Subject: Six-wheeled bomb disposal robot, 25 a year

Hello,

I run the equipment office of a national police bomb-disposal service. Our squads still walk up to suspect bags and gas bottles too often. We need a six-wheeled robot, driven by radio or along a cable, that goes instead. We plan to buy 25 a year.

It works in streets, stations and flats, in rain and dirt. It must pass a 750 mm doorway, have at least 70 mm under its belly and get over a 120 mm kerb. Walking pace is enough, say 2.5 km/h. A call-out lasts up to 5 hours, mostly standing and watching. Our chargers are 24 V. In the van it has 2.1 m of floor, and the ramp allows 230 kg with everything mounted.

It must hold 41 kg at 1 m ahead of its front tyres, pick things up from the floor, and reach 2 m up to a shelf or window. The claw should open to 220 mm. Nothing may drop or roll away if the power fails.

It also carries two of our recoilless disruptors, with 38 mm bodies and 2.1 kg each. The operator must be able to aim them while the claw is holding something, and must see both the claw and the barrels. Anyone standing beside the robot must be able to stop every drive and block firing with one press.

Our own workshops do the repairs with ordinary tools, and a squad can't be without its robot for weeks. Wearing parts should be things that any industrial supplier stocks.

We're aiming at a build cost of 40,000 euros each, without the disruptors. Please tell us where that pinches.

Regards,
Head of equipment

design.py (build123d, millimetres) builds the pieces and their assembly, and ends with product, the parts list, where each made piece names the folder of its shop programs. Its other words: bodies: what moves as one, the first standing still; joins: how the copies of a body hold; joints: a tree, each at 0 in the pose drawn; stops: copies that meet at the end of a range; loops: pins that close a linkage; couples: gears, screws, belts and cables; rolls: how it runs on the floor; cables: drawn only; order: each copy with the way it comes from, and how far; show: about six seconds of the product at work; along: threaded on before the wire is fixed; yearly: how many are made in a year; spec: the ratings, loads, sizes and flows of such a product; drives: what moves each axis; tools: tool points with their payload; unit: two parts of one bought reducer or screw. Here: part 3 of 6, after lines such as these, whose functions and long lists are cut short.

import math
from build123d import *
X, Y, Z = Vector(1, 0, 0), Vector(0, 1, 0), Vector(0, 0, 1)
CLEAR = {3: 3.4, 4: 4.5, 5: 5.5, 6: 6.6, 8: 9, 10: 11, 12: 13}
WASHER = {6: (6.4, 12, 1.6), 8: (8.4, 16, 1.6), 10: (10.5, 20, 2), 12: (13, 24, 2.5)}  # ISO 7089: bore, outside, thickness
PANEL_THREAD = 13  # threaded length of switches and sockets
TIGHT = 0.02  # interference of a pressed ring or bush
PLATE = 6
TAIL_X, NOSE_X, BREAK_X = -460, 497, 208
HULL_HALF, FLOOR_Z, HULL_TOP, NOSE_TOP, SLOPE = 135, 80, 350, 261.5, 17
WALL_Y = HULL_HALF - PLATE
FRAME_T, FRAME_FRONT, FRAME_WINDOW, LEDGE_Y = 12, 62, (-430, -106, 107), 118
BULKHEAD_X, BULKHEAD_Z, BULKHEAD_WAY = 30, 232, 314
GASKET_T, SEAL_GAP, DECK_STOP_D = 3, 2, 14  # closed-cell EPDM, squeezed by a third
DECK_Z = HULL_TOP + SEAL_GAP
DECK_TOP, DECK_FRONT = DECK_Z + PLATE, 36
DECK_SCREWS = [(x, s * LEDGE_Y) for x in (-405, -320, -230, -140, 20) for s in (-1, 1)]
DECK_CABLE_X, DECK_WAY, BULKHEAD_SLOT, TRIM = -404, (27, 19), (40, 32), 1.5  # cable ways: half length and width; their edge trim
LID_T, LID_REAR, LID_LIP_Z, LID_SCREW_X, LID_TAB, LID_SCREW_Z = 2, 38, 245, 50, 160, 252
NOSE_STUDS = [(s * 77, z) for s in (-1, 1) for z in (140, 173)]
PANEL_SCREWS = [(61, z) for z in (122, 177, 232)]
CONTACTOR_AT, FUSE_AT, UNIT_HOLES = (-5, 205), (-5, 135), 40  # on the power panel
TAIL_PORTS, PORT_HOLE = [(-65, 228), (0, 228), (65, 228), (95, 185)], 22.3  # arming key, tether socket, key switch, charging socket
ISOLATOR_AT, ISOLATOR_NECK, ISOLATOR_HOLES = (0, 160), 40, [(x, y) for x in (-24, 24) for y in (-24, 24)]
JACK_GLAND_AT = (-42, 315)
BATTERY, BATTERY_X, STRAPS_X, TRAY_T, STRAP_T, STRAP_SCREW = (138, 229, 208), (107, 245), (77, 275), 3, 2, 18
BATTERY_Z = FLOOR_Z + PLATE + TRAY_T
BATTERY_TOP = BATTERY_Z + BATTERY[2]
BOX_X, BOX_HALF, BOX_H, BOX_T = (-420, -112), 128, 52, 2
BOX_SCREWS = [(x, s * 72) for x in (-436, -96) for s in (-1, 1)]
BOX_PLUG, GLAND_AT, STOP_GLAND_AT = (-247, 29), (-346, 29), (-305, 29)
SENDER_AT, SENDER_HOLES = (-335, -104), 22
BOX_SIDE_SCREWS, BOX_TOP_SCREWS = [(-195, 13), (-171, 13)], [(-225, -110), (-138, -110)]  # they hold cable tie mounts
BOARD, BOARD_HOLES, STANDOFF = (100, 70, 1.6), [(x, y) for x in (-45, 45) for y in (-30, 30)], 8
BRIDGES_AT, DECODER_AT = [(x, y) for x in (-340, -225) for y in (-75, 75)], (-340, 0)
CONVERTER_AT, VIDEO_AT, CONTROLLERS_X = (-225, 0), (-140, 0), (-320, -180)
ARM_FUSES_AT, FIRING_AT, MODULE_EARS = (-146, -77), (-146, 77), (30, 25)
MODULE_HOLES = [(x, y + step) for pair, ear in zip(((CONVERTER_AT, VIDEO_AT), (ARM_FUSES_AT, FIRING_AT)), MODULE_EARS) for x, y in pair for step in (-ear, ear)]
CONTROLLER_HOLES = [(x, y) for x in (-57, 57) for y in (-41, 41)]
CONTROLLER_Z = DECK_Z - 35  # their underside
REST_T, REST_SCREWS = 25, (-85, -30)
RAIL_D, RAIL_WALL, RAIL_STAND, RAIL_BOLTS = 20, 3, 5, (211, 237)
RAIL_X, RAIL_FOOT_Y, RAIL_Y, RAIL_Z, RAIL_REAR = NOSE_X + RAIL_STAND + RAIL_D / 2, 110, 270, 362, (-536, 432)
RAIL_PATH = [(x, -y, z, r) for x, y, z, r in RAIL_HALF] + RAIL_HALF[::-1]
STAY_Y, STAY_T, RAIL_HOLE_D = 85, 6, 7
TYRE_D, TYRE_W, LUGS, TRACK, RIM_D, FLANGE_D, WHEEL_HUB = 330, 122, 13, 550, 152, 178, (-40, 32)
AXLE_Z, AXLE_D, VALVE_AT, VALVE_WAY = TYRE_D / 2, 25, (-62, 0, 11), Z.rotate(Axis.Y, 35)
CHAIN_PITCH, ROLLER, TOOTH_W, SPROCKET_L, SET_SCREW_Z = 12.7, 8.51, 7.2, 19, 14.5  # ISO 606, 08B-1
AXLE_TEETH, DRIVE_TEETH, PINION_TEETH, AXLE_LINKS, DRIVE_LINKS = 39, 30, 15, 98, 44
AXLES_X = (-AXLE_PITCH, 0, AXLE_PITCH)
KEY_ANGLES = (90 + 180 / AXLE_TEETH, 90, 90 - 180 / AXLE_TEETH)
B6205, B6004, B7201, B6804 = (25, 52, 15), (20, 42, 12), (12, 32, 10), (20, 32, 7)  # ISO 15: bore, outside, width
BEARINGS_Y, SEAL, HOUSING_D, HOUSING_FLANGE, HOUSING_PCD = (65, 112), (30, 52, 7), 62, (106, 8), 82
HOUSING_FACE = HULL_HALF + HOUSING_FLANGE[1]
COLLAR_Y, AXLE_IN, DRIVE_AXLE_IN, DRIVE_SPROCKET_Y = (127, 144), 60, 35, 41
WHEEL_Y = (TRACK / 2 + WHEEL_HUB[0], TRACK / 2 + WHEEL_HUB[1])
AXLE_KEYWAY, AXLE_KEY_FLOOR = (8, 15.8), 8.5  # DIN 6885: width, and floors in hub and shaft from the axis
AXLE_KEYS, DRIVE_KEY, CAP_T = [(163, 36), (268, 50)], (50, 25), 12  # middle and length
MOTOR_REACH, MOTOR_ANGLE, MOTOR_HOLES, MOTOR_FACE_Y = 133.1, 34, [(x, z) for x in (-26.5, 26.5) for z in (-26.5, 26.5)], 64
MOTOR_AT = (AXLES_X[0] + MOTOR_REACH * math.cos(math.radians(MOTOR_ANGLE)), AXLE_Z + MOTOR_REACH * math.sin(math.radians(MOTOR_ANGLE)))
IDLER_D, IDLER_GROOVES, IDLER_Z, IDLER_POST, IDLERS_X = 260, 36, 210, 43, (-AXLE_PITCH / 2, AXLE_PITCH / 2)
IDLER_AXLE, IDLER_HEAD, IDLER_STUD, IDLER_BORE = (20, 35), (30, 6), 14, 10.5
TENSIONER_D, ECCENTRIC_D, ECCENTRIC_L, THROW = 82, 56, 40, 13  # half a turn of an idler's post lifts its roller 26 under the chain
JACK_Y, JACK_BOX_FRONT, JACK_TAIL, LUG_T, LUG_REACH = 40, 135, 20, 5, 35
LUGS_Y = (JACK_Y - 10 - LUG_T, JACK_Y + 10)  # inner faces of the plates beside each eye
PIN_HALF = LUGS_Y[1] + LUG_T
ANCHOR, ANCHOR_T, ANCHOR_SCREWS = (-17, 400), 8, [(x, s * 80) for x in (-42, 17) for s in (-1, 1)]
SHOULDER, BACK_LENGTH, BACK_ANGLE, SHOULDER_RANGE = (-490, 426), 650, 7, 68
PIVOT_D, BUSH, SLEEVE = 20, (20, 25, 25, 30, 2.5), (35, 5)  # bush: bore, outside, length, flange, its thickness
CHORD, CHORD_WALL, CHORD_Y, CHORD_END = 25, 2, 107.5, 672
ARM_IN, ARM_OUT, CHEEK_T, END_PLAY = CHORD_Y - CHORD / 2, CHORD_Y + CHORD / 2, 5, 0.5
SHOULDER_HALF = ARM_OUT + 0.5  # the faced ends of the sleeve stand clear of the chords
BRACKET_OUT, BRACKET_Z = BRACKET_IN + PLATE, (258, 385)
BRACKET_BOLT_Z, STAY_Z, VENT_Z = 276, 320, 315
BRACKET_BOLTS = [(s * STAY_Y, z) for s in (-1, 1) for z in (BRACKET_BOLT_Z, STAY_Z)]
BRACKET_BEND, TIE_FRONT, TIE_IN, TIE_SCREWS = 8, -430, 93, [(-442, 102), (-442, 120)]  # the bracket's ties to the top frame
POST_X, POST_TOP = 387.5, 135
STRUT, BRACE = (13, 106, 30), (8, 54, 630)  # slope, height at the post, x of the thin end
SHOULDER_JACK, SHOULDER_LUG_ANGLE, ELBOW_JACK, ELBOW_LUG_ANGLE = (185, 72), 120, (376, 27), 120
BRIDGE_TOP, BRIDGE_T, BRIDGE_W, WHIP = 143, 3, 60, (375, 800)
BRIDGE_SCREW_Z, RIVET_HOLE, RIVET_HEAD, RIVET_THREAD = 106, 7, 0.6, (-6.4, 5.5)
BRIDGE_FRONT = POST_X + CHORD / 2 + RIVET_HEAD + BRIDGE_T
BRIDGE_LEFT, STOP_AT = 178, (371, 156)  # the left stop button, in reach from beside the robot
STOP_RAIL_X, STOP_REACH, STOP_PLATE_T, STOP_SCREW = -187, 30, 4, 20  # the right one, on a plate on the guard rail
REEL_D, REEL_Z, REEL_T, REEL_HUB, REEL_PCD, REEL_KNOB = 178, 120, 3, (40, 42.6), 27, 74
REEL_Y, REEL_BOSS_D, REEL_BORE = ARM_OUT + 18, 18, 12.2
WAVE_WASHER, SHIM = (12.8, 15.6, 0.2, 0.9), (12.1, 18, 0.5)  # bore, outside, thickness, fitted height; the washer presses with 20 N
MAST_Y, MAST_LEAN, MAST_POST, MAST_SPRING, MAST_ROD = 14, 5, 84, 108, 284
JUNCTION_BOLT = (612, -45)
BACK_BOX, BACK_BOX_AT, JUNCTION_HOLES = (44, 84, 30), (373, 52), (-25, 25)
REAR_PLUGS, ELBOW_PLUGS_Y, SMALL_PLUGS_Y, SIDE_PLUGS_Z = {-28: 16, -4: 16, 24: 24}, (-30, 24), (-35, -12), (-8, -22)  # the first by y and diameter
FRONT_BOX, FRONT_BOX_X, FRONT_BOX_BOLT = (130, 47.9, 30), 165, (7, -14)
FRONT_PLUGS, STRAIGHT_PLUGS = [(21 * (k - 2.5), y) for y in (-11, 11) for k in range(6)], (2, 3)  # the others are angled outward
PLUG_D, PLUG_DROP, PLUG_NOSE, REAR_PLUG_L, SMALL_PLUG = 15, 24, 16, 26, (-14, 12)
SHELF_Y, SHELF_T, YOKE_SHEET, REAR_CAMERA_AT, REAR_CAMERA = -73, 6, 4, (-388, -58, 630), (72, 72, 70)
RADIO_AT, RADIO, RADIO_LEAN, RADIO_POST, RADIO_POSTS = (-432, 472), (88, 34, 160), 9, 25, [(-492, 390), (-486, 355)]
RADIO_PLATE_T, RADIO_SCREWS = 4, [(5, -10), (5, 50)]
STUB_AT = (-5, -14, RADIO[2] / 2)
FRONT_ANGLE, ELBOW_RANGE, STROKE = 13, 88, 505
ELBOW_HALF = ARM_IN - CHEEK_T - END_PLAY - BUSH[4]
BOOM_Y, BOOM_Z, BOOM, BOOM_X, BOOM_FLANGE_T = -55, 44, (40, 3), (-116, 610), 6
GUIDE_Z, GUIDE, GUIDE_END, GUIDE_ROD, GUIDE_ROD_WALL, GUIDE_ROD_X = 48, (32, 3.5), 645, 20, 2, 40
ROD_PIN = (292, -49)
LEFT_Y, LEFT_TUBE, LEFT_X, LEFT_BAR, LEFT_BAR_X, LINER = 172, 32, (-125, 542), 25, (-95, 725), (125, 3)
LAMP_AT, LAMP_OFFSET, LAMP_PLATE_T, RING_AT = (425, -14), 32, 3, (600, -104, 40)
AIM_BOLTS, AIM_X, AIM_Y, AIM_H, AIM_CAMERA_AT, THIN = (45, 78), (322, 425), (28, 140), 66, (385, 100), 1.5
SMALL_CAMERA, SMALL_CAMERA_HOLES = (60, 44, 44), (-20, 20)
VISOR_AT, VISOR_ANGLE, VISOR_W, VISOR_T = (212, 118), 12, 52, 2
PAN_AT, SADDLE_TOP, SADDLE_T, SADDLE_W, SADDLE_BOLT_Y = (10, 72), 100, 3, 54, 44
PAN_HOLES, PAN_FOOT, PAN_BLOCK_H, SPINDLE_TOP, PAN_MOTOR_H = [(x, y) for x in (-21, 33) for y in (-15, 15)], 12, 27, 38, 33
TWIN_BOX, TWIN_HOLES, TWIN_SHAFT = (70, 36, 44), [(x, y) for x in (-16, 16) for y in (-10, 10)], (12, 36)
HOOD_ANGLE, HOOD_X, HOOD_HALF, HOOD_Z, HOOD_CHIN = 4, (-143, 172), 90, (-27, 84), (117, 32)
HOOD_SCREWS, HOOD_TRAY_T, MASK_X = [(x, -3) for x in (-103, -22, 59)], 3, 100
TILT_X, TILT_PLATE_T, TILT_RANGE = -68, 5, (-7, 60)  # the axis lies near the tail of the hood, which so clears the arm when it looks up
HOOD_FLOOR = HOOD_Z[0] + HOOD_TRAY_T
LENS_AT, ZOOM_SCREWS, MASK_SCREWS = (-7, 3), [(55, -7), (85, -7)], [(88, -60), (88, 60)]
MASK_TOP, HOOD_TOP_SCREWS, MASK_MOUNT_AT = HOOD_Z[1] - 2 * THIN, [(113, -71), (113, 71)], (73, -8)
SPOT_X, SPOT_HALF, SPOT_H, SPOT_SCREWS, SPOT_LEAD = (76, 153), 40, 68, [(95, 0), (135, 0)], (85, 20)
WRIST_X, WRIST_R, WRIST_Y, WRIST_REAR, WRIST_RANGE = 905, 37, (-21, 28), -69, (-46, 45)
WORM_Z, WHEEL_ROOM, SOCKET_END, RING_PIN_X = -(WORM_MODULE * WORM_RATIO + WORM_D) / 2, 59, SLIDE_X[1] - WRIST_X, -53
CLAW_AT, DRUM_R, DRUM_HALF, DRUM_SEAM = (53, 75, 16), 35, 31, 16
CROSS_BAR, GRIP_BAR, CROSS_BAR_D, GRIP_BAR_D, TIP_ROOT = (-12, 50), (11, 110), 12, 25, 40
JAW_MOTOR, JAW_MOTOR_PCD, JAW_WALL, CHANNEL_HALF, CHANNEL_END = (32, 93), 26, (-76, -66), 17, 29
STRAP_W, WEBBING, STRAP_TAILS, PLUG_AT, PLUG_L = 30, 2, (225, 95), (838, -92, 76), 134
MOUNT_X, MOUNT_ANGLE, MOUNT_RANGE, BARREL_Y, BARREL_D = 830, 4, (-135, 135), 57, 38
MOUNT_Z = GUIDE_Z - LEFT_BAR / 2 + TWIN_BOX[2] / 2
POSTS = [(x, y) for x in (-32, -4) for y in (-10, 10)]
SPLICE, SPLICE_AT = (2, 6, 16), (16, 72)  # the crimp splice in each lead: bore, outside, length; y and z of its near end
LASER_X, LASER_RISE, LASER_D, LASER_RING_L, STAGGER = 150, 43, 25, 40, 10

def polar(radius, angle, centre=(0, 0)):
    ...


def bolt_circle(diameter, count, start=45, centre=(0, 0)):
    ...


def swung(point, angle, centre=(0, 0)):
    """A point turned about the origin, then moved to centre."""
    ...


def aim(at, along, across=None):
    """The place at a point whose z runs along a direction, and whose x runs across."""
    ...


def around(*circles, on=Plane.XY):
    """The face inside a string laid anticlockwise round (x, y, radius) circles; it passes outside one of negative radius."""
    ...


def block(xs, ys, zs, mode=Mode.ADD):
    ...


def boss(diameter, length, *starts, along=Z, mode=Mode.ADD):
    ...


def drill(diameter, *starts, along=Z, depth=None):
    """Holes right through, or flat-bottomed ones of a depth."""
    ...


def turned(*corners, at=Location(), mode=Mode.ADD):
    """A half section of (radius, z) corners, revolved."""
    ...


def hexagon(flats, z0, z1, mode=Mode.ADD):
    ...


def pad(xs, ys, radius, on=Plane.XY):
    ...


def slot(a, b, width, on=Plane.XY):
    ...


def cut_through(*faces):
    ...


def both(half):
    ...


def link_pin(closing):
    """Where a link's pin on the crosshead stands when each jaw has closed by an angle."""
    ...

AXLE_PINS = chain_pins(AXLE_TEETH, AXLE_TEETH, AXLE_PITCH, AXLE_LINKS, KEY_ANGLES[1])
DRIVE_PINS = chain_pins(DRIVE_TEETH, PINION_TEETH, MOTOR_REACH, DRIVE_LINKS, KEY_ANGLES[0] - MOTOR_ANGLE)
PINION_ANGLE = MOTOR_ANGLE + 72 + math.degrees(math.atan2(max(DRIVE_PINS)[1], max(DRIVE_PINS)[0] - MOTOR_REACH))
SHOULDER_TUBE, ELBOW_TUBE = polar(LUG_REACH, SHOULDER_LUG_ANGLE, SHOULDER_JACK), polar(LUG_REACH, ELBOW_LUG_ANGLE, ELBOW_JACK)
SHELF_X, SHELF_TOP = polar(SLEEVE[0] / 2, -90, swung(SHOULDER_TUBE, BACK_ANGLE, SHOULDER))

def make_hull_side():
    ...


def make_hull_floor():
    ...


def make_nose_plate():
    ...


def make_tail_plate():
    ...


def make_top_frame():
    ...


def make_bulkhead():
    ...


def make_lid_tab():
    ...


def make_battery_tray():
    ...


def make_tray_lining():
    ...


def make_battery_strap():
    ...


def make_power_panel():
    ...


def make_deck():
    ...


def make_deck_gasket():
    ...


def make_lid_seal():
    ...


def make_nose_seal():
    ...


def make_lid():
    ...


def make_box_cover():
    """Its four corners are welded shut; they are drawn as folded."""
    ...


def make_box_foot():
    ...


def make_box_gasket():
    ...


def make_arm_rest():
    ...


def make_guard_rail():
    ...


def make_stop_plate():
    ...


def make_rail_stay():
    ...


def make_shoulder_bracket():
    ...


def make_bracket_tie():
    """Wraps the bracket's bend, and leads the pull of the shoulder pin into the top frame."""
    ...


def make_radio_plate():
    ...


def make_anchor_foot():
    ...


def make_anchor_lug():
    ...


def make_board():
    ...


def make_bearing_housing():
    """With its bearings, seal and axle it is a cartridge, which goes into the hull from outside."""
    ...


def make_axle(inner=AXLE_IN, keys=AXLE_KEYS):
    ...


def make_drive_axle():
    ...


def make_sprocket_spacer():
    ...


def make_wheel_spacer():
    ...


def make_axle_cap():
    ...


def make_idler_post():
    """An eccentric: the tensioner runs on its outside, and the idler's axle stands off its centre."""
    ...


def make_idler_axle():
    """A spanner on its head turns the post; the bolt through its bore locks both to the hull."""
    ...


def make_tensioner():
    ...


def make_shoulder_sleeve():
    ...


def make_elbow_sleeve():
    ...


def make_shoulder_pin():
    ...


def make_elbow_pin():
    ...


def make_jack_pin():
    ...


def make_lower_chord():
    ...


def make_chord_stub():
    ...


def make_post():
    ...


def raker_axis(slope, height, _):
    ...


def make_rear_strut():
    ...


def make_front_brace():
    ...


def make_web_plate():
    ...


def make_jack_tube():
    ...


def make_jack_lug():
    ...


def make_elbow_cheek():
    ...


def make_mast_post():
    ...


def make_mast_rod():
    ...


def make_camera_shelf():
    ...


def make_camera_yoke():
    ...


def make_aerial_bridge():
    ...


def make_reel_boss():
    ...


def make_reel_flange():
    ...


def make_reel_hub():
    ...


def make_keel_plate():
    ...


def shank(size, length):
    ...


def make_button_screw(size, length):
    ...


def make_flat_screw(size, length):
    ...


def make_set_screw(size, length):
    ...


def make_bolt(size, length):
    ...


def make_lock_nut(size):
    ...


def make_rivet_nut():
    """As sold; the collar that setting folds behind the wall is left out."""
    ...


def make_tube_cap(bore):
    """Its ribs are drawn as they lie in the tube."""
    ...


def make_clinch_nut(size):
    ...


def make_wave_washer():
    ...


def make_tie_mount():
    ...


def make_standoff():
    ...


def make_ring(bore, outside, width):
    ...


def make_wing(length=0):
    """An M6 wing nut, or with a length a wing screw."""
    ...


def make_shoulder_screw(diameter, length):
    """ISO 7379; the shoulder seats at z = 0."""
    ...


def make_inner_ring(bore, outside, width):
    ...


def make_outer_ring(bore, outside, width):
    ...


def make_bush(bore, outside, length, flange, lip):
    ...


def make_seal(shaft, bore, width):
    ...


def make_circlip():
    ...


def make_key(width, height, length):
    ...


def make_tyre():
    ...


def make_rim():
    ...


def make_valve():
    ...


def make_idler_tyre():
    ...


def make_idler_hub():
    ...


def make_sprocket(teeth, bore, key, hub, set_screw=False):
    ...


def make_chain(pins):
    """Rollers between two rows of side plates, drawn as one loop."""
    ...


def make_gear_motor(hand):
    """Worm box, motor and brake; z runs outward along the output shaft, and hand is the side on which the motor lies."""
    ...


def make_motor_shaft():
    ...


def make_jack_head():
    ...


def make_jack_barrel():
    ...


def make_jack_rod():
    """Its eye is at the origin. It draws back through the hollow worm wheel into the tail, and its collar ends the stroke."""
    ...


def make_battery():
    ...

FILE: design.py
def make_flanged_unit(length, width, height, holes):
    """A cased electrical unit with an ear at each end."""
    with BuildPart() as unit:
        extrude(pad(both(holes + 6), both(width / 2), 3), 3)
        extrude(pad(both(length / 2), both(width / 2), 3), height)
        drill(CLEAR[4], *[(x, 0) for x in both(holes)])
    return unit.part


def make_drive_controller():
    with BuildPart() as controller:
        extrude(pad(both(67), both(47), 4), CONTROLLER_Z - DECK_Z)
        drill(4, *[(x, y, 0) for x, y in CONTROLLER_HOLES], along=-Z, depth=10)
    return controller.part


def make_sender():
    with BuildPart() as sender:
        extrude(pad(both(31), both(14), 5), 17)
        drill(4, *[(x, 0, 0) for x in both(SENDER_HOLES)], depth=9)
    return sender.part


def make_panel_part(thread, behind, *head):
    """A switch or socket for one round hole, with the half section of what stands in front of the panel."""
    with BuildPart() as part:
        turned((0, -behind), (thread / 2 - 1.5, -behind), (thread / 2 - 1.5, -PANEL_THREAD), (thread / 2, -PANEL_THREAD), (thread / 2, 0), *head)
    return part.part


def make_key_switch():
    return make_panel_part(22, 45, (15, 0), (14, 12), (7, 12), (7, 15), (0, 15))


def make_bayonet_socket():
    return make_panel_part(22, 28, (15, 0), (15, 3), (11, 3), (11, 18), (9, 18), (9, 6), (0, 6))


def make_isolator():
    """It is screwed against the inside of its panel; its two studs point inward."""
    with BuildPart() as isolator:
        extrude(pad(both(30), both(30), 5), -30)
        boss(ISOLATOR_NECK, PLATE + 4)
        extrude(pad(both(5), both(18), 3), PLATE + 22)
        boss(16, 42, *[(x, 0, 0) for x in both(14)], along=-Z)
        drill(5, *ISOLATOR_HOLES, along=-Z, depth=10)
    return isolator.part


def make_cable_gland(thread, bore):
    r = thread / 2
    with BuildPart() as gland:
        turned((0, -PANEL_THREAD), (r, -PANEL_THREAD), (r, 8), (r + 1.5, 8), (r + 1.5, 20, 4), (0, 20))
        hexagon(thread + 4, 0, 5)
        drill(bore)
    return gland.part


def make_edge_trim(half, width):
    """Laid round a cable way in a plate."""
    ends = [(x, 0) for x in both(half)]
    with BuildPart() as trim:
        extrude(slot(*ends, width), PLATE)
        for z in (-TRIM, PLATE):
            extrude(slot(*ends, width + 4, Plane.XY.offset(z)), TRIM)
        cut_through(slot(*ends, width - 2 * TRIM))
    return trim.part


def make_junction_box():
    """Drawn with its plugs in their sockets."""
    length, width, height = FRONT_BOX
    with BuildPart() as box:
        extrude(pad(both(length / 2), both(width / 2), 4), -height)
        chamfer(box.edges().group_by(Axis.Z)[-1], 3)
        boss(PLUG_D, PLUG_DROP, *[(*plug, -height) for plug in FRONT_PLUGS], along=-Z)
        angled = [plug for k, plug in enumerate(FRONT_PLUGS) if k not in STRAIGHT_PLUGS]
        for s in both(1):
            boss(PLUG_D - 3, PLUG_NOSE, *[(x, y, PLUG_D / 2 - height - PLUG_DROP) for x, y in angled if s * y > 0], along=Y * s)
            drill(5, (FRONT_BOX_BOLT[0], s * width / 2, FRONT_BOX_BOLT[1]), along=Y * -s, depth=10)
    return box.part

def make_jack_box():
    """Drawn with its plugs in their sockets; those of the elbow's jacks are angled."""
    length, width, height = BACK_BOX
    with BuildPart() as box:
        extrude(pad(both(length / 2), both(width / 2), 4), -height)
        chamfer(box.edges().group_by(Axis.Z)[-1], 2)
        for y, diameter in REAR_PLUGS.items():
            boss(diameter, REAR_PLUG_L, (-length / 2, y, -height / 2 - 1), along=-X)
        boss(18, 32, *[(10, y, -height) for y in ELBOW_PLUGS_Y], along=-Z)
        boss(14, 22, *[(10, y, -height - 22) for y in ELBOW_PLUGS_Y], along=X)
        boss(11, SMALL_PLUG[1], *[(SMALL_PLUG[0], y, -height) for y in SMALL_PLUGS_Y], along=-Z)
        boss(11, SMALL_PLUG[1], *[(SMALL_PLUG[0], width / 2, z) for z in SIDE_PLUGS_Z], along=Y)
        drill(4, *[(0, y) for y in JUNCTION_HOLES], along=-Z, depth=9)
    return box.part


def make_panel_nut(thread):
    with BuildPart() as nut:
        hexagon(thread + 5, 0, 5)
        drill(thread)
    return nut.part


def make_radio():
    length, depth, height = RADIO
    with BuildPart() as radio:
        extrude(pad(both(length / 2), both(height / 2), 3, Plane.XZ), depth)
        block(both(length), (-10, 0), (-height / 2, 36 - height / 2), Mode.SUBTRACT)  # cable bay
        block(both(length), (-depth, 0.6 - depth), (-22, -21), Mode.SUBTRACT)  # seam of its cover
        boss(10, 1.5, *[(x, -depth, 12 - height / 2) for x in both(32)], along=-Y)
        boss(6, 1, (length / 2, -9, 1), along=X)
        drill(6, STUB_AT, along=-Z, depth=8)
        drill(4, *[(x, 0, z) for x, z in RADIO_SCREWS], along=-Y, depth=9)
    return radio.part


def make_junction():
    with BuildPart() as junction:
        turned((0, 0), (14, 0), (14, 14), (18, 14), (18, 30), (15, 30), (15, 36), (22, 36), (22, 78, 3), (12, 78), (12, 88), (0, 88), at=aim((-22, 10, -38), X))
        extrude(around((0, 0, 11), (-14, -34, 0), (12, -34, 0), on=Plane.XZ), -3)
        drill(CLEAR[8], along=Y)
    return junction.part


def make_small_camera():
    length, width, height = SMALL_CAMERA
    with BuildPart() as camera:
        extrude(pad(both(length / 2), both(width / 2), 3), -height)
        turned((0, 0), (14, 0), (14, 9), (11, 9), (11, 6), (0, 7), at=aim((length / 2, 0, -height / 2), X))
        drill(4, *[(x, 0, 0) for x in SMALL_CAMERA_HOLES], along=-Z, depth=9)
    return camera.part


def make_rear_camera():
    with BuildPart() as camera:
        Box(*REAR_CAMERA)
        fillet(camera.edges(), 2)
        with BuildSketch(Plane.XY.offset(-14)):  # seam of its cover
            Rectangle(*REAR_CAMERA[:2])
            RectangleRounded(REAR_CAMERA[0] - 1, REAR_CAMERA[1] - 1, 1.5, mode=Mode.SUBTRACT)
        extrude(amount=1, mode=Mode.SUBTRACT)
        turned((0, 0), (18, 0), (18, 6), (15, 6), (15, 3), (0, 4), at=aim((-REAR_CAMERA[0] / 2, 0, 0), -X))
        drill(5, *[(0, -REAR_CAMERA[1] / 2, z) for z in (0, -25)], along=Y, depth=10)
    return camera.part


def make_zoom_camera():
    with BuildPart() as camera:
        extrude(pad((38, MASK_X - 5), (LENS_AT[0] - 28, LENS_AT[0] + 28), 3, Plane.XY.offset(HOOD_FLOOR)), 60)
        turned((0, 0), (20, 0), (20, 14), (22, 14), (22, 28), (18, 28), (18, 23), (0, 26), at=aim((MASK_X - 5, LENS_AT[0], LENS_AT[1] + 3), X))
        drill(4, *[(x, y, HOOD_FLOOR) for x, y in ZOOM_SCREWS], depth=9)
    return camera.part


def make_spot_case():
    with BuildPart() as case:
        block(SPOT_X, both(SPOT_HALF), (0, SPOT_H))
        fillet(case.edges().filter_by(Axis.X).group_by(Axis.Z)[-1], 2)
        drill(4, *[(x, y, 0) for x, y in SPOT_SCREWS], depth=9)
    return case.part


def make_bezel():
    with BuildPart() as bezel:
        turned((0, 0), (30, 0), (31, 2), (31, 12), (28, 13), (28, 19, 1.5), (23, 19), (23, 14), (20, 14), (8, 3), (0, 3))  # rim and reflector
        boss(3.5, 1, *[(x, y, 19) for x, y in bolt_circle(51, 3, 0)])  # screw heads
    return bezel.part


def make_lamp_glass():
    with BuildPart() as glass:
        turned((0, 14), (23, 14), (23, 17), (12, 19.5), (0, 20))
    return glass.part


def make_work_lamp():
    with BuildPart() as lamp:
        turned((0, -25), (25, -25, 12), (25, 35), (29, 55), (0, 55), at=aim((0, LAMP_OFFSET, 0), X))
        boss(24, 15, along=Y)
        drill(8, along=Y, depth=14)
    return lamp.part


def make_lamp_knob():
    with BuildPart() as knob:
        turned(*shank(8, 14), (4, 0), (17, 0), (17, 6, 2), (0, 8))
    return knob.part


def make_reel_knob():
    with BuildPart() as knob:
        turned((0, 0), (6, 0), (7.5, 32, 3), (0, 32))
        drill(4, depth=15)
    return knob.part


def make_wire_coil():
    turns, width = 7, REEL_HUB[1] - 0.4
    crowns = [(REEL_D / 2 - 2 - 2 * (k % 3), 0.2 + width * (k + 0.5) / turns, 1.8) for k in range(turns)]
    valleys = [(REEL_D / 2 - 11, 0.2 + width * k / turns) for k in range(turns + 1)]
    with BuildPart() as coil:
        turned((REEL_HUB[0] / 2, 0.2), *[corner for pair in zip(valleys, crowns) for corner in pair], valleys[-1], (REEL_HUB[0] / 2, 0.2 + width))
    return coil.part


def make_mast_spring():
    """A close-wound spring, drawn solid."""
    coils, step = 16, 5.5
    belly = [11 + 7 * math.sin(math.pi * (k + 0.5) / coils) for k in range(coils)]
    wound = [corner for k, r in enumerate(belly) for corner in ((r - 2, 10 + step * k), (r + 1, 11.6 + step * k), (r + 1, 13.9 + step * k))]
    with BuildPart() as spring:
        turned(*shank(10, 14), (5, 0), (12, 0), (12, 9), *wound, (10, MAST_SPRING - 10), (12, MAST_SPRING - 9), (12, MAST_SPRING), (5, MAST_SPRING),
               (5, MAST_SPRING + 14), (0, MAST_SPRING + 14))
    return spring.part


def make_mast_sleeve():
    with BuildPart() as sleeve:
        turned((8.7, 0), (17, 0, 3), (17, 22), (15, 26), (16, 30), (16, MAST_ROD - 15), (12, MAST_ROD - 2), (8.7, MAST_ROD - 2))
    return sleeve.part


def make_line_clip():
    hang = Pos(0, -5, 20) * Rot(135, 0, 0)
    with BuildPart() as clip:
        turned(*shank(6, 11), (3, 0), (8, 0), (6, 7), (0, 7))
        with Locations(aim((0, 0, 15), X)):
            Torus(8.5, 2.5)
        extrude(hang * (around((0, 4, 6), (0, 52, 9), on=Plane.XZ) - around((0, 6, 2), (0, 52, 5), on=Plane.XZ)), 2, both=True)
    return clip.part


def make_whip():
    with BuildPart() as whip:
        turned(*shank(8, 15), (4, 0), (8, 0), (8, 3), (2.5, 6), (0, 6))
        turned((0, 3), (1.5, 3), (1, WHIP[1]), (0, WHIP[1]), at=Rot(0, BACK_ANGLE / 2, 0))
    return whip.part


def make_stub_aerial():
    with BuildPart() as aerial:
        turned(*shank(6, 7), (3, 0), (6.5, 0), (6.5, 25), (5.5, 30), (4.5, 105, 3), (0, 105))
    return aerial.part


def make_claw_plug():
    with BuildPart() as plug:
        turned((0, 0), (8, 0), (8, -10), (6.5, -12), (9, -22), (9, -46), (8, -47), (9.5, -48), (9.5, -68), (8.5, -69), (8.5, -90), (6, -104), (4.5, -PLUG_L), (0, -PLUG_L))
    return plug.part


def make_disruptor():
    """The outside of a bought, certified unit."""
    r = BARREL_D / 2
    with BuildPart() as unit:
        turned((0, -115), (24, -115, 5), (24, -45), (r, -40), (r, 175), (r - 1, 176), (r, 177), (r, 225), (r - 4, 230), (9, 230), (9, 215), (0, 215))
    return unit.part


def make_laser():
    with BuildPart() as laser:
        turned((0, -28), (LASER_D / 2, -28, 2), (LASER_D / 2, 42), (0, 42))
    return laser.part


def make_laser_cap():
    with BuildPart() as cap:
        turned((0, 42), (LASER_D / 2 + 1.5, 42), (LASER_D / 2 + 1.5, 48, 2), (0, 48))
    return cap.part


def make_terminal_block():
    with BuildPart() as terminals:
        extrude(pad((-44, 24), both(18), 3), 5)
        extrude(pad((-44, 8), both(18), 3), 14)
        drill(CLEAR[5], *TWIN_HOLES[2:])
        drill(8, *[(x, y, 14) for x, y in POSTS], along=-Z, depth=8)
    return terminals.part


def make_binding_post():
    with BuildPart() as post:
        turned((0, -8), (4 + TIGHT, -8), (4 + TIGHT, 5), (6, 5), (5, 17), (0, 17))
    return post.part


# ---------------------------------------------------------------- the links in place

def pitched(at, y, angle):
    """A frame at (x, z), its x raised by an angle."""
    return Pos(at[0], y, at[1]) * Rot(0, -angle, 0)


def spots(frame, along, points, across=None):
    return [frame * aim(point, along, across) for point in points]


def side_plate(frame, y):
    """For a plate drawn in side view, whose left face lies at y."""
    return frame * aim((0, y, 0), -Y, X)


def side_pair(frame, inner, thickness):
    return [side_plate(frame, -inner), side_plate(frame, inner + thickness)]


def outward(frame, y, points=((0, 0),), way=1):
    """Places at each (x, z) on the right, then on the left, with z pointing out (or in)."""
    return [frame * aim((x, s * y, z), Y * (s * way), X) for s in both(1) for x, z in points]


def shifted(frames, *steps):
    return [frame * (step if isinstance(step, Location) else Pos(0, 0, step)) for frame in frames for step in steps]


def copies(piece, places):
    return [place * piece for place in places]


def heading(a, b):
    return math.degrees(math.atan2(b[1] - a[1], b[0] - a[0]))


def jack_ends(shoulder=0, elbow=0):
    """The pins of the shoulder's jacks and of the elbow's, in the hull's frame."""
    back = BACK_ANGLE + shoulder
    return [(swung(SHOULDER_JACK, back, SHOULDER), ANCHOR),
            (swung(ELBOW_JACK, back, SHOULDER), swung(ROD_PIN, shoulder + elbow - FRONT_ANGLE, polar(BACK_LENGTH, back, SHOULDER)))]


HULL = Rot(0, 0, -90)
NOSE = HULL * aim((NOSE_X, 0, 0), X, Y)
TAIL = HULL * aim((TAIL_X, 0, 0), -X, -Y)
PANEL = NOSE * Pos(0, 0, -2 * PLATE)
DECK = HULL * Pos(0, 0, DECK_TOP)
RAMP = HULL * pitched((BREAK_X, HULL_TOP), 0, -SLOPE)
STOP_RAIL = HULL * Pos(STOP_RAIL_X, -RAIL_Y, RAIL_Z + RAIL_D / 2)
TIE_MOUNTS = outward(DECK, BOX_HALF, BOX_SIDE_SCREWS)[:2] + spots(DECK, Z, [(*at, BOX_H) for at in BOX_TOP_SCREWS], X)
BOARDS = spots(DECK, Z, [(x, y, STANDOFF) for x, y in [*BRIDGES_AT, DECODER_AT]], X)
AXLES = [HULL * aim((x, 0, AXLE_Z), Y * s, X.rotate(Axis.Y, -angle)) for s in both(1) for x, angle in zip(AXLES_X, KEY_ANGLES)]
HOUSINGS = outward(HULL, 0, [(x, AXLE_Z) for x in AXLES_X])
MOTORS = outward(HULL, 0, [MOTOR_AT])
PINIONS = [HULL * aim((MOTOR_AT[0], 0, MOTOR_AT[1]), Y * s, X.rotate(Axis.Y, -PINION_ANGLE)) for s in both(1)]
IDLERS = outward(HULL, HULL_HALF + IDLER_POST, [(x, IDLER_Z) for x in IDLERS_X])
TENSIONERS = [HULL * aim((x, s * HULL_HALF, IDLER_Z - THROW), Y * s, Z) for s in both(1) for x in IDLERS_X]
RADIO_BOX = HULL * pitched(RADIO_AT, -BRACKET_OUT - RADIO_POST - RADIO_PLATE_T, -RADIO_LEAN)
BACK = HULL * pitched(SHOULDER, 0, BACK_ANGLE)
JACKS = [HULL * pitched(base, y, heading(base, tip)) for base, tip in jack_ends() for y in both(JACK_Y)]
RODS = [HULL * pitched(tip, y, heading(base, tip)) for base, tip in jack_ends() for y in both(JACK_Y)]
JACK_PINS = [pin for ends in jack_ends() for pin in ends]
REEL = BACK * aim((POST_X, -REEL_Y, REEL_Z), -Y, -X)
MAST = BACK * pitched(SHOULDER_TUBE, MAST_Y, -MAST_LEAN)
FRONT = BACK * pitched((BACK_LENGTH, 0), 0, -BACK_ANGLE - FRONT_ANGLE)
BOOM_AXIS, GUIDE_AXIS, LEFT_AXIS = spots(FRONT, X, [(0, BOOM_Y, BOOM_Z), (0, 0, GUIDE_Z), (0, LEFT_Y, GUIDE_Z)], Y)
LAMP = FRONT * Pos(LAMP_AT[0], BOOM_Y - BOOM[0] / 2, LAMP_AT[1])
RING = FRONT * aim(RING_AT, X, Y)
AIM = FRONT * Pos(0, 0, GUIDE_Z - CHORD / 2)
VISOR = FRONT * pitched(VISOR_AT, LEFT_Y + (LEFT_TUBE + VISOR_W) / 2, -VISOR_ANGLE)
SMALL_CAMERAS = [AIM * Pos(*AIM_CAMERA_AT, -VISOR_T), VISOR * Pos(-10, 0, -VISOR_T)]
PAN = FRONT * Pos(*PAN_AT, SADDLE_TOP)
JACK_BOX, JUNCTION_BOX = BACK * Pos(*BACK_BOX_AT, BRIDGE_TOP - BRIDGE_T), PAN * Pos(FRONT_BOX_X, 0, -SADDLE_T)
TILT = PAN * Pos(TILT_X, 0, SPINDLE_TOP + TILT_PLATE_T + TWIN_BOX[2] / 2)
TILTED = TILT * Rot(0, HOOD_ANGLE, 0)
HEAD = TILTED * Pos(-TILT_X, 0, 0)
MASK_MOUNT = HEAD * aim((MASK_X + THIN, *MASK_MOUNT_AT), X, Y)
BEZELS = [HEAD * aim((SPOT_X[1], 0, HOOD_Z[1] + SPOT_H / 2 + 2), X, Z), LAMP * aim((55, LAMP_OFFSET, 0), X, Z)]
BOOM_TIP = FRONT * Pos(WRIST_X, BOOM_Y, BOOM_Z)
WORM = BOOM_TIP * aim((0, 0, WORM_Z), X, Y)
COVER = side_plate(BOOM_TIP, WRIST_Y[0])
WRIST = BOOM_TIP * Rot(0, -FRONT_ANGLE, 0) * aim((0, 0, 0), Y, X)
CLAW = BOOM_TIP * Rot(0, -FRONT_ANGLE, 0) * Pos(*CLAW_AT)
UPPER, LOWER = CLAW * aim((0, 0, 0), -Y, X), CLAW * aim((0, 0, 0), Y, X)
LINK = Pos(*link_pin(0)) * Rot(0, 0, heading(link_pin(0), CROSS_BAR))
CROSSHEAD = CLAW * Pos(link_pin(0)[0], 0, 0)
JAW_AXIS = CLAW * aim((JAW_WALL[1], 0, 0), -X, Z)
LEFT_TIP = FRONT * Pos(MOUNT_X, LEFT_Y, MOUNT_Z)
SPLICES = outward(LEFT_TIP, SPLICE_AT[0], [(x, SPLICE_AT[1]) for x, _ in POSTS[::2]])
MOUNT = LEFT_TIP * Rot(0, -MOUNT_ANGLE, 0)
BARRELS = [MOUNT * aim((0, s * BARREL_Y, 0), X, Y * -s) for s in both(1)]
LASERS = [barrel * Pos(0, 0, LASER_X + step) * Rot(0, 0, 180) for barrel, step in zip(BARRELS, both(STAGGER))]
OVER = Rot(180, 0, 0)

if __name__ == "__main__":
    assembly = Compound(children=[
        *copies(make_hull_side(), side_pair(HULL, WALL_Y, PLATE)),  # Hull side
        HULL * Pos(0, 0, FLOOR_Z) * make_hull_floor(),  # Hull floor-1
        NOSE * Pos(0, 0, -PLATE) * make_nose_plate(),  # Nose plate-1
        TAIL * Pos(0, 0, -PLATE) * make_tail_plate(),  # Tail plate-1
        HULL * Pos(0, 0, HULL_TOP - FRAME_T) * make_top_frame(),  # Top frame-1
        HULL * aim((BULKHEAD_X, 0, 0), X, Y) * make_bulkhead(),  # Bulkhead-1
        *copies(make_lid_tab(), spots(RAMP, Z, [(LID_TAB, y, -FRAME_T) for y in both(LEDGE_Y)], X)),  # Lid tab
        HULL * Pos(sum(BATTERY_X) / 2, 0, FLOOR_Z + PLATE) * make_battery_tray(),  # Battery tray-1
        HULL * Pos(sum(BATTERY_X) / 2, 0, BATTERY_Z + 7) * make_tray_lining(),  # Tray lining-1
        *copies(make_battery(), [HULL * Pos(x, 0, BATTERY_Z) for x in BATTERY_X]),  # Battery
        *copies(make_battery_strap(), [HULL * Pos(x, 0, BATTERY_TOP) for x in STRAPS_X]),  # Battery strap
        *copies(make_button_screw(6, 16), outward(HULL, HULL_HALF, [(x, BATTERY_TOP + STRAP_SCREW) for x in STRAPS_X])),  # Strap screw
        *copies(make_lock_nut(6), outward(HULL, WALL_Y - STRAP_T, [(x, BATTERY_TOP + STRAP_SCREW) for x in STRAPS_X], -1)),  # Strap nut
        PANEL * make_power_panel(),  # Power panel-1
        *copies(make_button_screw(6, 12), spots(NOSE, Z, PANEL_SCREWS)),  # Panel screw
        PANEL * Pos(*CONTACTOR_AT) * OVER * make_flanged_unit(62, 56, 58, UNIT_HOLES),  # Contactor-1
        PANEL * Pos(*FUSE_AT) * OVER * make_flanged_unit(66, 44, 30, UNIT_HOLES),  # Fuse block-1
        *copies(make_button_screw(4, 8), spots(PANEL, -Z, [(y + step, z, -3) for y, z in (CONTACTOR_AT, FUSE_AT) for step in both(UNIT_HOLES)])),  # Contactor screw
        *copies(make_bolt(6, 25), spots(NOSE, -Z, [(y, z, -PLATE) for y, z in NOSE_STUDS], Y)),  # Nose stud
        *copies(make_wing(), spots(NOSE, Z, NOSE_STUDS, X + Y)),  # Nose wing nut
        TAIL * Pos(*TAIL_PORTS[0]) * make_key_switch(),  # Arming key-1
        TAIL * Pos(*TAIL_PORTS[1]) * make_bayonet_socket(),  # Tether socket-1
        TAIL * Pos(*TAIL_PORTS[2]) * make_key_switch(),  # Key switch-1
        TAIL * Pos(*TAIL_PORTS[3]) * make_bayonet_socket(),  # Charging socket-1
        *copies(make_panel_nut(22), spots(TAIL, -Z, [(*port, -PLATE) for port in TAIL_PORTS])),  # Tail nut
        TAIL * Pos(*ISOLATOR_AT, -PLATE) * make_isolator(),  # Isolator-1
        *copies(make_button_screw(5, 12), spots(TAIL * Pos(*ISOLATOR_AT), Z, ISOLATOR_HOLES)),  # Isolator screw
        TAIL * Pos(*JACK_GLAND_AT) * make_cable_gland(25, 15),  # Jack gland-1
        TAIL * Pos(*JACK_GLAND_AT, -PLATE) * OVER * make_panel_nut(25),  # Jack gland nut-1
        HULL * make_shoulder_bracket(),  # Shoulder bracket-1
        *copies(make_bracket_tie(), [HULL * Pos(0, 0, HULL_TOP + PLATE) * OVER, HULL * Pos(0, 0, HULL_TOP)]),  # Bracket tie
        *copies(make_button_screw(8, 20), spots(HULL, Z, [(x, s * y, HULL_TOP + PLATE) for s in both(1) for x, y in TIE_SCREWS])),  # Tie screw
        TAIL * Pos(0, VENT_Z) * make_panel_part(16, 14, (10, 0), (10, 8, 2), (0, 8)),  # Vent-1
        TAIL * Pos(0, VENT_Z, -PLATE) * OVER * make_panel_nut(16),  # Vent nut-1
        *copies(make_bolt(10, 25), spots(TAIL, Z, [(y, BRACKET_BOLT_Z, PLATE) for y in both(STAY_Y)])),  # Bracket bolt
        *copies(make_bolt(10, 30), spots(TAIL, Z, [(y, STAY_Z, PLATE + STAY_T) for y in both(STAY_Y)])),  # Stay bolt
        *copies(make_lock_nut(10), spots(TAIL, -Z, [(y, z, -PLATE) for y, z in BRACKET_BOLTS])),  # Bracket nut
        *copies(make_rail_stay(), [HULL * Pos(0, y, 0) for y in both(STAY_Y)]),  # Rail stay
        HULL * make_guard_rail(),  # Guard rail-1
        *copies(make_tube_cap(RAIL_D - 2 * RAIL_WALL), spots(HULL, -Z, [RAIL_PATH[0][:3], RAIL_PATH[-1][:3]])),  # Rail cap
        *copies(make_ring(6.4, 12, RAIL_STAND), spots(NOSE, Z, [(y, z) for y in both(RAIL_FOOT_Y) for z in RAIL_BOLTS])),  # Rail spacer
        *copies(make_bolt(6, 40), spots(NOSE, Z, [(y, z, RAIL_STAND + RAIL_D) for y in both(RAIL_FOOT_Y) for z in RAIL_BOLTS])),  # Rail bolt
        *copies(make_lock_nut(6), spots(NOSE, -Z, [(y, z, -PLATE) for y in both(RAIL_FOOT_Y) for z in RAIL_BOLTS])),  # Rail nut
        *copies(make_bolt(6, 30), spots(HULL, -X, [(RAIL_REAR[0] - RAIL_D / 2, y, RAIL_REAR[1]) for y in both(STAY_Y)])),  # Hoop bolt
        HULL * Pos(0, 0, HULL_TOP) * make_deck_gasket(),  # Deck gasket-1
        HULL * Pos(0, 0, DECK_Z) * make_deck(),  # Deck-1
        *copies(make_button_screw(8, 20), spots(DECK, Z, DECK_SCREWS)),  # Deck screw
        *copies(make_arm_rest(), side_pair(HULL, ARM_IN, REST_T)),  # Arm rest
        *copies(make_flat_screw(6, 20), spots(DECK, -Z, [(x, y, -PLATE) for x in REST_SCREWS for y in both(CHORD_Y)])),  # Rest screw
        HULL * Pos(0, 0, HULL_TOP) * make_anchor_foot(),  # Anchor foot-1
        *copies(make_anchor_lug(), [place for y in LUGS_Y for place in side_pair(HULL, y, LUG_T)]),  # Anchor lug
        *copies(make_button_screw(8, 20), spots(HULL, Z, [(x, y, HULL_TOP + ANCHOR_T) for x, y in ANCHOR_SCREWS])),  # Anchor screw
        *copies(make_drive_controller(), [HULL * Pos(x, 0, DECK_Z) for x in CONTROLLERS_X]),  # Drive controller
        *copies(make_button_screw(4, 12), spots(DECK, Z, [(middle + x, y) for middle in CONTROLLERS_X for x, y in CONTROLLER_HOLES])),  # Controller screw
        *copies(make_board(), BOARDS[:4]),  # Bridge board
        BOARDS[4] * make_board(),  # Decoder board-1
        *copies(make_standoff(), shifted(BOARDS, *[Pos(x, y, -STANDOFF) for x, y in BOARD_HOLES])),  # Standoff
        *copies(make_button_screw(3, 6), shifted(BOARDS, *[Pos(x, y, BOARD[2]) for x, y in BOARD_HOLES])),  # Board screw
        DECK * aim(CONVERTER_AT, Z, Y) * make_flanged_unit(48, 90, 28, MODULE_EARS[0]),  # Converter-1
        DECK * aim(VIDEO_AT, Z, Y) * make_flanged_unit(48, 38, 24, MODULE_EARS[0]),  # Video switch-1
        DECK * aim(ARM_FUSES_AT, Z, Y) * make_flanged_unit(38, 50, 26, MODULE_EARS[1]),  # Arm fuse block-1
        DECK * aim(FIRING_AT, Z, Y) * make_flanged_unit(38, 50, 30, MODULE_EARS[1]),  # Firing unit-1
        *copies(make_button_screw(4, 8), spots(DECK, Z, [(*hole, 3) for hole in MODULE_HOLES])),  # Module screw
        DECK * make_box_gasket(),  # Box gasket-1
        DECK * make_box_cover(),  # Box cover-1
        *copies(make_box_foot(), [DECK * aim((x, 0, 0), Z, X * s) for x, s in zip(BOX_X, both(1))]),  # Box foot
        *copies(make_ring(8.4, DECK_STOP_D, SEAL_GAP), spots(HULL, Z, [(x, y, HULL_TOP) for x, y in DECK_SCREWS])),  # Deck stop
        HULL * aim((DECK_CABLE_X, 0, DECK_Z), Z, Y) * make_edge_trim(*DECK_WAY),  # Deck edge trim-1
        HULL * aim((BULKHEAD_X, 0, BULKHEAD_WAY), X, Y) * make_edge_trim(*BULKHEAD_SLOT),  # Bulkhead edge trim-1
        *copies(make_wing(12), spots(DECK, Z, [(x, y, PLATE) for x, y in BOX_SCREWS], Y)),  # Box wing screw
        DECK * aim((BOX_PLUG[0], -BOX_HALF, BOX_PLUG[1]), -Y) * make_panel_part(24, 15, (16, 0), (16, 2), (11, 2), (11, 14), (12, 14), (12, 44), (9, 48),
                (7, 70), (0, 70)),  # Harness plug-1
        *copies(make_cable_gland(16, 8), outward(DECK, BOX_HALF, [STOP_GLAND_AT])[:1] + outward(DECK, BOX_HALF, [BOX_PLUG, GLAND_AT])[1:]),  # Cable gland
        *copies(make_panel_nut(16), outward(DECK, BOX_HALF - BOX_T, [STOP_GLAND_AT], -1)[:1] + outward(DECK, BOX_HALF - BOX_T, [BOX_PLUG, GLAND_AT], -1)[1:]),  # Gland nut
        outward(DECK, BOX_HALF - BOX_T, [BOX_PLUG], -1)[0] * make_panel_nut(24),  # Plug nut-1
        *copies(make_tie_mount(), shifted(TIE_MOUNTS, Pos(0, 0, -BOX_T) * OVER) + [MASK_MOUNT * Pos(0, 0, -THIN) * OVER]),  # Tie mount
        *copies(make_button_screw(4, 8), [*TIE_MOUNTS, MASK_MOUNT]),  # Tie mount screw
        DECK * Pos(*SENDER_AT, BOX_H) * make_sender(),  # Microphone unit-1
        *copies(make_button_screw(4, 8), spots(DECK, -Z, [(SENDER_AT[0] + x, SENDER_AT[1], BOX_H - BOX_T) for x in both(SENDER_HOLES)])),  # Microphone screw
        *copies(make_lid_seal(), [RAMP * Pos(0, 0, GASKET_T) * OVER, RAMP]),  # Lid seal
        NOSE * make_nose_seal(),  # Nose seal-1
        HULL * make_lid(),  # Lid-1
        *copies(make_wing(16), [*spots(HULL, Z, [(LID_SCREW_X, y, DECK_Z + LID_T) for y in both(LEDGE_Y)], Y),
                *spots(RAMP, Z, [(LID_TAB, y, DECK_Z + LID_T - HULL_TOP) for y in both(LEDGE_Y)], X)]),  # Lid wing screw
        NOSE * Pos(0, LID_SCREW_Z, SEAL_GAP + LID_T) * make_button_screw(4, 10),  # Lip screw-1
        *copies(make_ring(6.4, 14, RADIO_POST), outward(HULL, BRACKET_OUT, RADIO_POSTS)[:2]),  # Radio post
        side_plate(HULL, -BRACKET_OUT - RADIO_POST) * make_radio_plate(),  # Radio plate-1
        *copies(make_button_screw(6, 35), outward(HULL, BRACKET_OUT + RADIO_POST + RADIO_PLATE_T, RADIO_POSTS)[:2]),  # Radio post screw
        RADIO_BOX * make_radio(),  # Radio-1
        RADIO_BOX * Pos(*STUB_AT) * make_stub_aerial(),  # Stub aerial-1
        *copies(make_button_screw(4, 10), spots(RADIO_BOX, Y, [(x, RADIO_PLATE_T, z) for x, z in RADIO_SCREWS])),  # Radio screw
        MOTORS[0] * make_gear_motor(1),  # Right gear motor-1
        MOTORS[1] * make_gear_motor(-1),  # Left gear motor-1
        *copies(make_button_screw(8, 20), shifted(MOTORS, *[Pos(x, y, HULL_HALF) for x, y in MOTOR_HOLES])),  # Motor screw
        *copies(make_bearing_housing(), HOUSINGS),  # Bearing housing
        *copies(make_clinch_nut(8), shifted(HOUSINGS, *[Pos(x, y, WALL_Y) * OVER for x, y in bolt_circle(HOUSING_PCD, 4)])),  # Housing nut
        *copies(make_flat_screw(8, 20), shifted(HOUSINGS, *[Pos(x, y, HOUSING_FACE) for x, y in bolt_circle(HOUSING_PCD, 4)])),  # Housing screw
        *copies(make_outer_ring(*B6205), shifted(HOUSINGS, *BEARINGS_Y)),  # Axle bearing outer
        *copies(make_seal(*SEAL), shifted(HOUSINGS, HOUSING_FACE - SEAL[2])),  # Axle seal

        *copies(make_chain(DRIVE_PINS), [side_plate(HULL * pitched((AXLES_X[0], AXLE_Z), 0, MOTOR_ANGLE), y) for y in both(DRIVE_SPROCKET_Y + TOOTH_W / 2)]),  # Drive chain
        *copies(make_chain(AXLE_PINS), [HULL * aim((0, s * (COLLAR_Y[1] + TOOTH_W / 2 + step), AXLE_Z), Y * -way, X * way) for s in both(1)
                for way, step in ((-1, SPROCKET_L), (1, 0))]),  # Axle chain
        *copies(make_tensioner(), shifted(TENSIONERS, END_PLAY / 2)),  # Tensioner
        *copies(make_idler_post(), TENSIONERS),  # Idler post
        *copies(make_idler_axle(), IDLERS),  # Idler axle
        *copies(make_bolt(10, 100), shifted(IDLERS, IDLER_AXLE[1] + IDLER_HEAD[1])),  # Idler post bolt
        *copies(make_clinch_nut(10), shifted(IDLERS, Pos(0, 0, -IDLER_POST - PLATE) * OVER)),  # Idler nut
        HULL * aim((SHOULDER[0], 0, SHOULDER[1]), Y) * make_shoulder_pin(),  # Shoulder pin-1
        *copies(make_ring(*WASHER[12]), outward(HULL, BRACKET_OUT, [SHOULDER])),  # Shoulder washer
        *copies(make_lock_nut(12), outward(HULL, BRACKET_OUT + WASHER[12][2], [SHOULDER])),  # Shoulder nut
        PINIONS[0] * make_motor_shaft(),  # Right motor shaft-1
        PINIONS[1] * make_motor_shaft(),  # Left motor shaft-1
        *copies(make_sprocket(PINION_TEETH, 20, 6, 44, True), shifted(PINIONS, DRIVE_SPROCKET_Y)),  # Pinion
        *copies(make_set_screw(6, 10), shifted(PINIONS, aim((22.5, 0, DRIVE_SPROCKET_Y + SET_SCREW_Z), X))),  # Pinion set screw
        *copies(make_drive_axle(), AXLES[::3]),  # Drive axle
        *copies(make_sprocket(DRIVE_TEETH, AXLE_D, 8, 52, True), shifted(AXLES[::3], DRIVE_SPROCKET_Y)),  # Drive sprocket
        *copies(make_key(8, 7, DRIVE_KEY[1]), shifted(AXLES[::3], aim((AXLE_KEY_FLOOR, 0, DRIVE_KEY[0]), X, Z))),  # Drive key
        *copies(make_set_screw(6, 10), shifted(AXLES[::3], aim((25.5, 0, DRIVE_SPROCKET_Y + SET_SCREW_Z), X))),  # Drive set screw
        *copies(make_axle(), AXLES[1:3] + AXLES[4:]),  # Axle
        *copies(make_inner_ring(*B6205), shifted(AXLES, *BEARINGS_Y)),  # Axle bearing inner
        *copies(make_sprocket(AXLE_TEETH, AXLE_D, 8, 52),
                [AXLES[side + k] * Pos(0, 0, COLLAR_Y[1] + row * SPROCKET_L) for side in (0, 3) for k, row in ((1, 0), (2, 0), (0, 1), (1, 1))]),  # Axle sprocket
        *copies(make_sprocket_spacer(), [AXLES[side + k] * Pos(0, 0, COLLAR_Y[1] + row * SPROCKET_L) for side in (0, 3) for k, row in ((0, 0), (2, 1))]),  # Sprocket spacer
        *copies(make_circlip(), shifted(AXLES, BEARINGS_Y[0] - 1.25)),  # Circlip
        *copies(make_key(8, 7, AXLE_KEYS[0][1]), shifted(AXLES, aim((AXLE_KEY_FLOOR, 0, AXLE_KEYS[0][0]), X, Z))),  # Sprocket key
        *copies(make_key(8, 7, AXLE_KEYS[1][1]), shifted(AXLES, aim((AXLE_KEY_FLOOR, 0, AXLE_KEYS[1][0]), X, Z))),  # Wheel key
        *copies(make_wheel_spacer(), shifted(AXLES, COLLAR_Y[1] + 2 * SPROCKET_L)),  # Wheel spacer
        *copies(make_rim(), shifted(AXLES, TRACK / 2)),  # Rim
        *copies(make_tyre(), [HULL * aim((x, y, AXLE_Z), -Y, X) for y in both(TRACK / 2) for x in AXLES_X]),  # Tyre
        *copies(make_valve(), shifted(AXLES, Pos(0, 0, TRACK / 2) * aim(VALVE_AT, VALVE_WAY))),  # Valve
        *copies(make_axle_cap(), shifted(AXLES, WHEEL_Y[1])),  # Axle cap
        *copies(make_flat_screw(10, 30), shifted(AXLES, WHEEL_Y[1] + CAP_T)),  # Axle screw
        *copies(make_idler_tyre(), IDLERS),  # Idler tyre
        *copies(make_idler_hub(), IDLERS),  # Idler hub
        *copies(make_jack_pin(), outward(HULL, 0, JACK_PINS)),  # Jack pin
        *copies(make_ring(*WASHER[8]), outward(HULL, PIN_HALF, JACK_PINS)),  # Jack washer
        *copies(make_lock_nut(8), outward(HULL, PIN_HALF + WASHER[8][2], JACK_PINS)),  # Jack nut
        *copies(make_jack_head(), JACKS),  # Jack head
        *copies(make_jack_barrel(), JACKS),  # Jack barrel
        *copies(make_jack_rod(), RODS),  # Jack rod
        BACK * aim((0, 0, 0), Y) * make_shoulder_sleeve(),  # Shoulder sleeve-1
        *copies(make_bush(*BUSH), outward(BACK, SHOULDER_HALF)),  # Shoulder bush
        *copies(make_lower_chord(), spots(BACK, X, [(0, y, 0) for y in both(CHORD_Y)], Y)),  # Lower chord
        *copies(make_chord_stub(), spots(BACK, X, [(0, y, -CHORD) for y in both(CHORD_Y)], Y)),  # Chord stub
        *copies(make_post(), [BACK * Pos(POST_X, y) for y in both(CHORD_Y)]),  # Post
        *copies(make_rear_strut(), [BACK * pitched((POST_X - CHORD / 2, raker_axis(*STRUT)), y, STRUT[0]) * aim((0, 0, 0), -X, -Y) for y in both(CHORD_Y)]),  # Rear strut
        *copies(make_front_brace(), [BACK * pitched((POST_X + CHORD / 2, raker_axis(*BRACE)), y, -BRACE[0]) * aim((0, 0, 0), X, Y) for y in both(CHORD_Y)]),  # Front brace
        *copies(make_web_plate(), side_pair(BACK, ARM_IN - CHEEK_T, CHEEK_T)),  # Web plate
        *copies(make_jack_tube(), spots(BACK, Y, [(x, 0, z) for x, z in (SHOULDER_TUBE, ELBOW_TUBE)])),  # Jack tube
        *copies(make_tube_cap(SLEEVE[0] - 2 * SLEEVE[1]), outward(BACK, ARM_IN, [SHOULDER_TUBE, ELBOW_TUBE])),  # Jack tube cap
        *copies(make_jack_lug(), [place for at, angle in ((SHOULDER_JACK, SHOULDER_LUG_ANGLE), (ELBOW_JACK, ELBOW_LUG_ANGLE)) for y in LUGS_Y
                for place in side_pair(BACK * pitched(at, 0, angle), y, LUG_T)]),  # Jack lug
        *copies(make_elbow_cheek(), side_pair(BACK, ARM_IN - CHEEK_T, CHEEK_T) + side_pair(BACK, ARM_OUT, CHEEK_T)),  # Elbow cheek
        BACK * aim((BACK_LENGTH, 0, 0), Y) * make_elbow_pin(),  # Elbow pin-1
        *copies(make_ring(*WASHER[12]), outward(FRONT, ARM_OUT + CHEEK_T)),  # Elbow washer
        *copies(make_lock_nut(12), outward(FRONT, ARM_OUT + CHEEK_T + WASHER[12][2])),  # Elbow nut
        BACK * Pos(JUNCTION_BOLT[0], -ARM_OUT, JUNCTION_BOLT[1]) * make_junction(),  # Junction-1
        outward(BACK, ARM_OUT + CHEEK_T, [JUNCTION_BOLT])[0] * make_bolt(8, 20),  # Junction bolt-1
        outward(BACK, ARM_OUT - 3, [JUNCTION_BOLT], -1)[0] * make_lock_nut(8),  # Junction nut-1
        MAST * make_mast_post(),  # Mast post-1
        MAST * Pos(0, 0, MAST_POST) * make_mast_spring(),  # Mast spring-1
        MAST * Pos(0, 0, MAST_POST + MAST_SPRING) * make_mast_rod(),  # Mast rod-1
        MAST * Pos(0, 0, MAST_POST + MAST_SPRING) * make_mast_sleeve(),  # Mast sleeve-1
        MAST * Pos(0, 0, MAST_POST + MAST_SPRING + MAST_ROD) * make_line_clip(),  # Line clip-1
        HULL * Pos(0, 0, SHELF_TOP - SHELF_T) * make_camera_shelf(),  # Camera shelf-1
        HULL * Pos(*REAR_CAMERA_AT[:2], SHELF_TOP) * make_camera_yoke(),  # Camera yoke-1
        *copies(make_button_screw(5, 10), spots(HULL, Z, [(REAR_CAMERA_AT[0] + x, SHELF_Y, SHELF_TOP + YOKE_SHEET) for x in both(7)])),  # Shelf screw
        HULL * Pos(*REAR_CAMERA_AT) * make_rear_camera(),  # Rear camera-1
        *copies(make_button_screw(5, 12), outward(HULL * Pos(*REAR_CAMERA_AT), REAR_CAMERA[1] / 2 + YOKE_SHEET, [(0, 0), (0, -25)])[:2]),  # Rear camera screw
        BACK * make_aerial_bridge(),  # Aerial bridge-1
        *copies(make_rivet_nut(), spots(BACK, X, [(POST_X + CHORD / 2, y, BRIDGE_SCREW_Z) for y in both(CHORD_Y)])),  # Rivet nut
        *copies(make_button_screw(5, 16), spots(BACK, X, [(BRIDGE_FRONT, y, BRIDGE_SCREW_Z) for y in both(CHORD_Y)])),  # Bridge screw
        BACK * Pos(WHIP[0], 0, BRIDGE_TOP) * make_whip(),  # Whip aerial-1
        BACK * Pos(WHIP[0], 0, BRIDGE_TOP - BRIDGE_T) * OVER * make_lock_nut(8),  # Aerial nut-1
        JACK_BOX * make_jack_box(),  # Jack box-1
        *copies(make_button_screw(4, 10), spots(JACK_BOX, Z, [(0, y, BRIDGE_T) for y in JUNCTION_HOLES])),  # Jack box screw
        *copies(make_panel_part(22, 45, (15, 0), (15, 11), (9, 11), (9, 20), (20, 20), (20, 34, 5), (0, 39)),
                [BACK * Pos(*STOP_AT, BRIDGE_TOP), STOP_RAIL * Pos(0, STOP_REACH, STOP_PLATE_T)]),  # Stop button
        *copies(make_panel_nut(22), [BACK * Pos(*STOP_AT, BRIDGE_TOP - BRIDGE_T) * OVER, STOP_RAIL * Pos(0, STOP_REACH) * OVER]),  # Stop nut
        STOP_RAIL * make_stop_plate(),  # Stop plate-1
        *copies(make_button_screw(6, 35), spots(STOP_RAIL, Z, [(x, 0, STOP_PLATE_T) for x in both(STOP_SCREW)])),  # Stop plate screw
        *copies(make_lock_nut(6), spots(STOP_RAIL, -Z, [(x, 0, -RAIL_D) for x in both(STOP_SCREW)])),  # Stop plate nut
        REEL * OVER * make_reel_boss(),  # Reel boss-1
        REEL * make_shoulder_screw(12, 50),  # Reel screw-1
        REEL * Pos(0, 0, 2 * REEL_T + REEL_HUB[1]) * make_ring(*SHIM),  # Reel shim-1
        REEL * Pos(0, 0, 2 * REEL_T + REEL_HUB[1] + SHIM[2]) * make_wave_washer(),  # Reel drag washer-1
        *copies(make_reel_flange(), shifted([REEL], Pos(0, 0, REEL_T) * OVER, REEL_T + REEL_HUB[1])),  # Reel flange
        REEL * Pos(0, 0, REEL_T) * make_reel_hub(),  # Reel hub-1
        *copies(make_flat_screw(3, 10), [REEL * aim((x, y, z), way) for z, way in ((0, -Z), (2 * REEL_T + REEL_HUB[1], Z))
                for x, y in bolt_circle(REEL_PCD, 3, 0)]),  # Flange screw
        REEL * Pos(REEL_KNOB, 0, 2 * REEL_T + REEL_HUB[1]) * make_reel_knob(),  # Reel knob-1
        REEL * Pos(REEL_KNOB, 0, REEL_T + REEL_HUB[1]) * OVER * make_flat_screw(4, 16),  # Handle screw-1
        REEL * Pos(0, 0, REEL_T) * make_wire_coil(),  # Wire coil-1
        FRONT * aim((0, 0, 0), Y) * make_elbow_sleeve(),  # Elbow sleeve-1
        *copies(make_bush(*BUSH), outward(FRONT, ELBOW_HALF)),  # Elbow bush
        *copies(make_keel_plate(), [*side_pair(FRONT, LUGS_Y[0], LUG_T), side_plate(FRONT, PIN_HALF)]),  # Keel plate
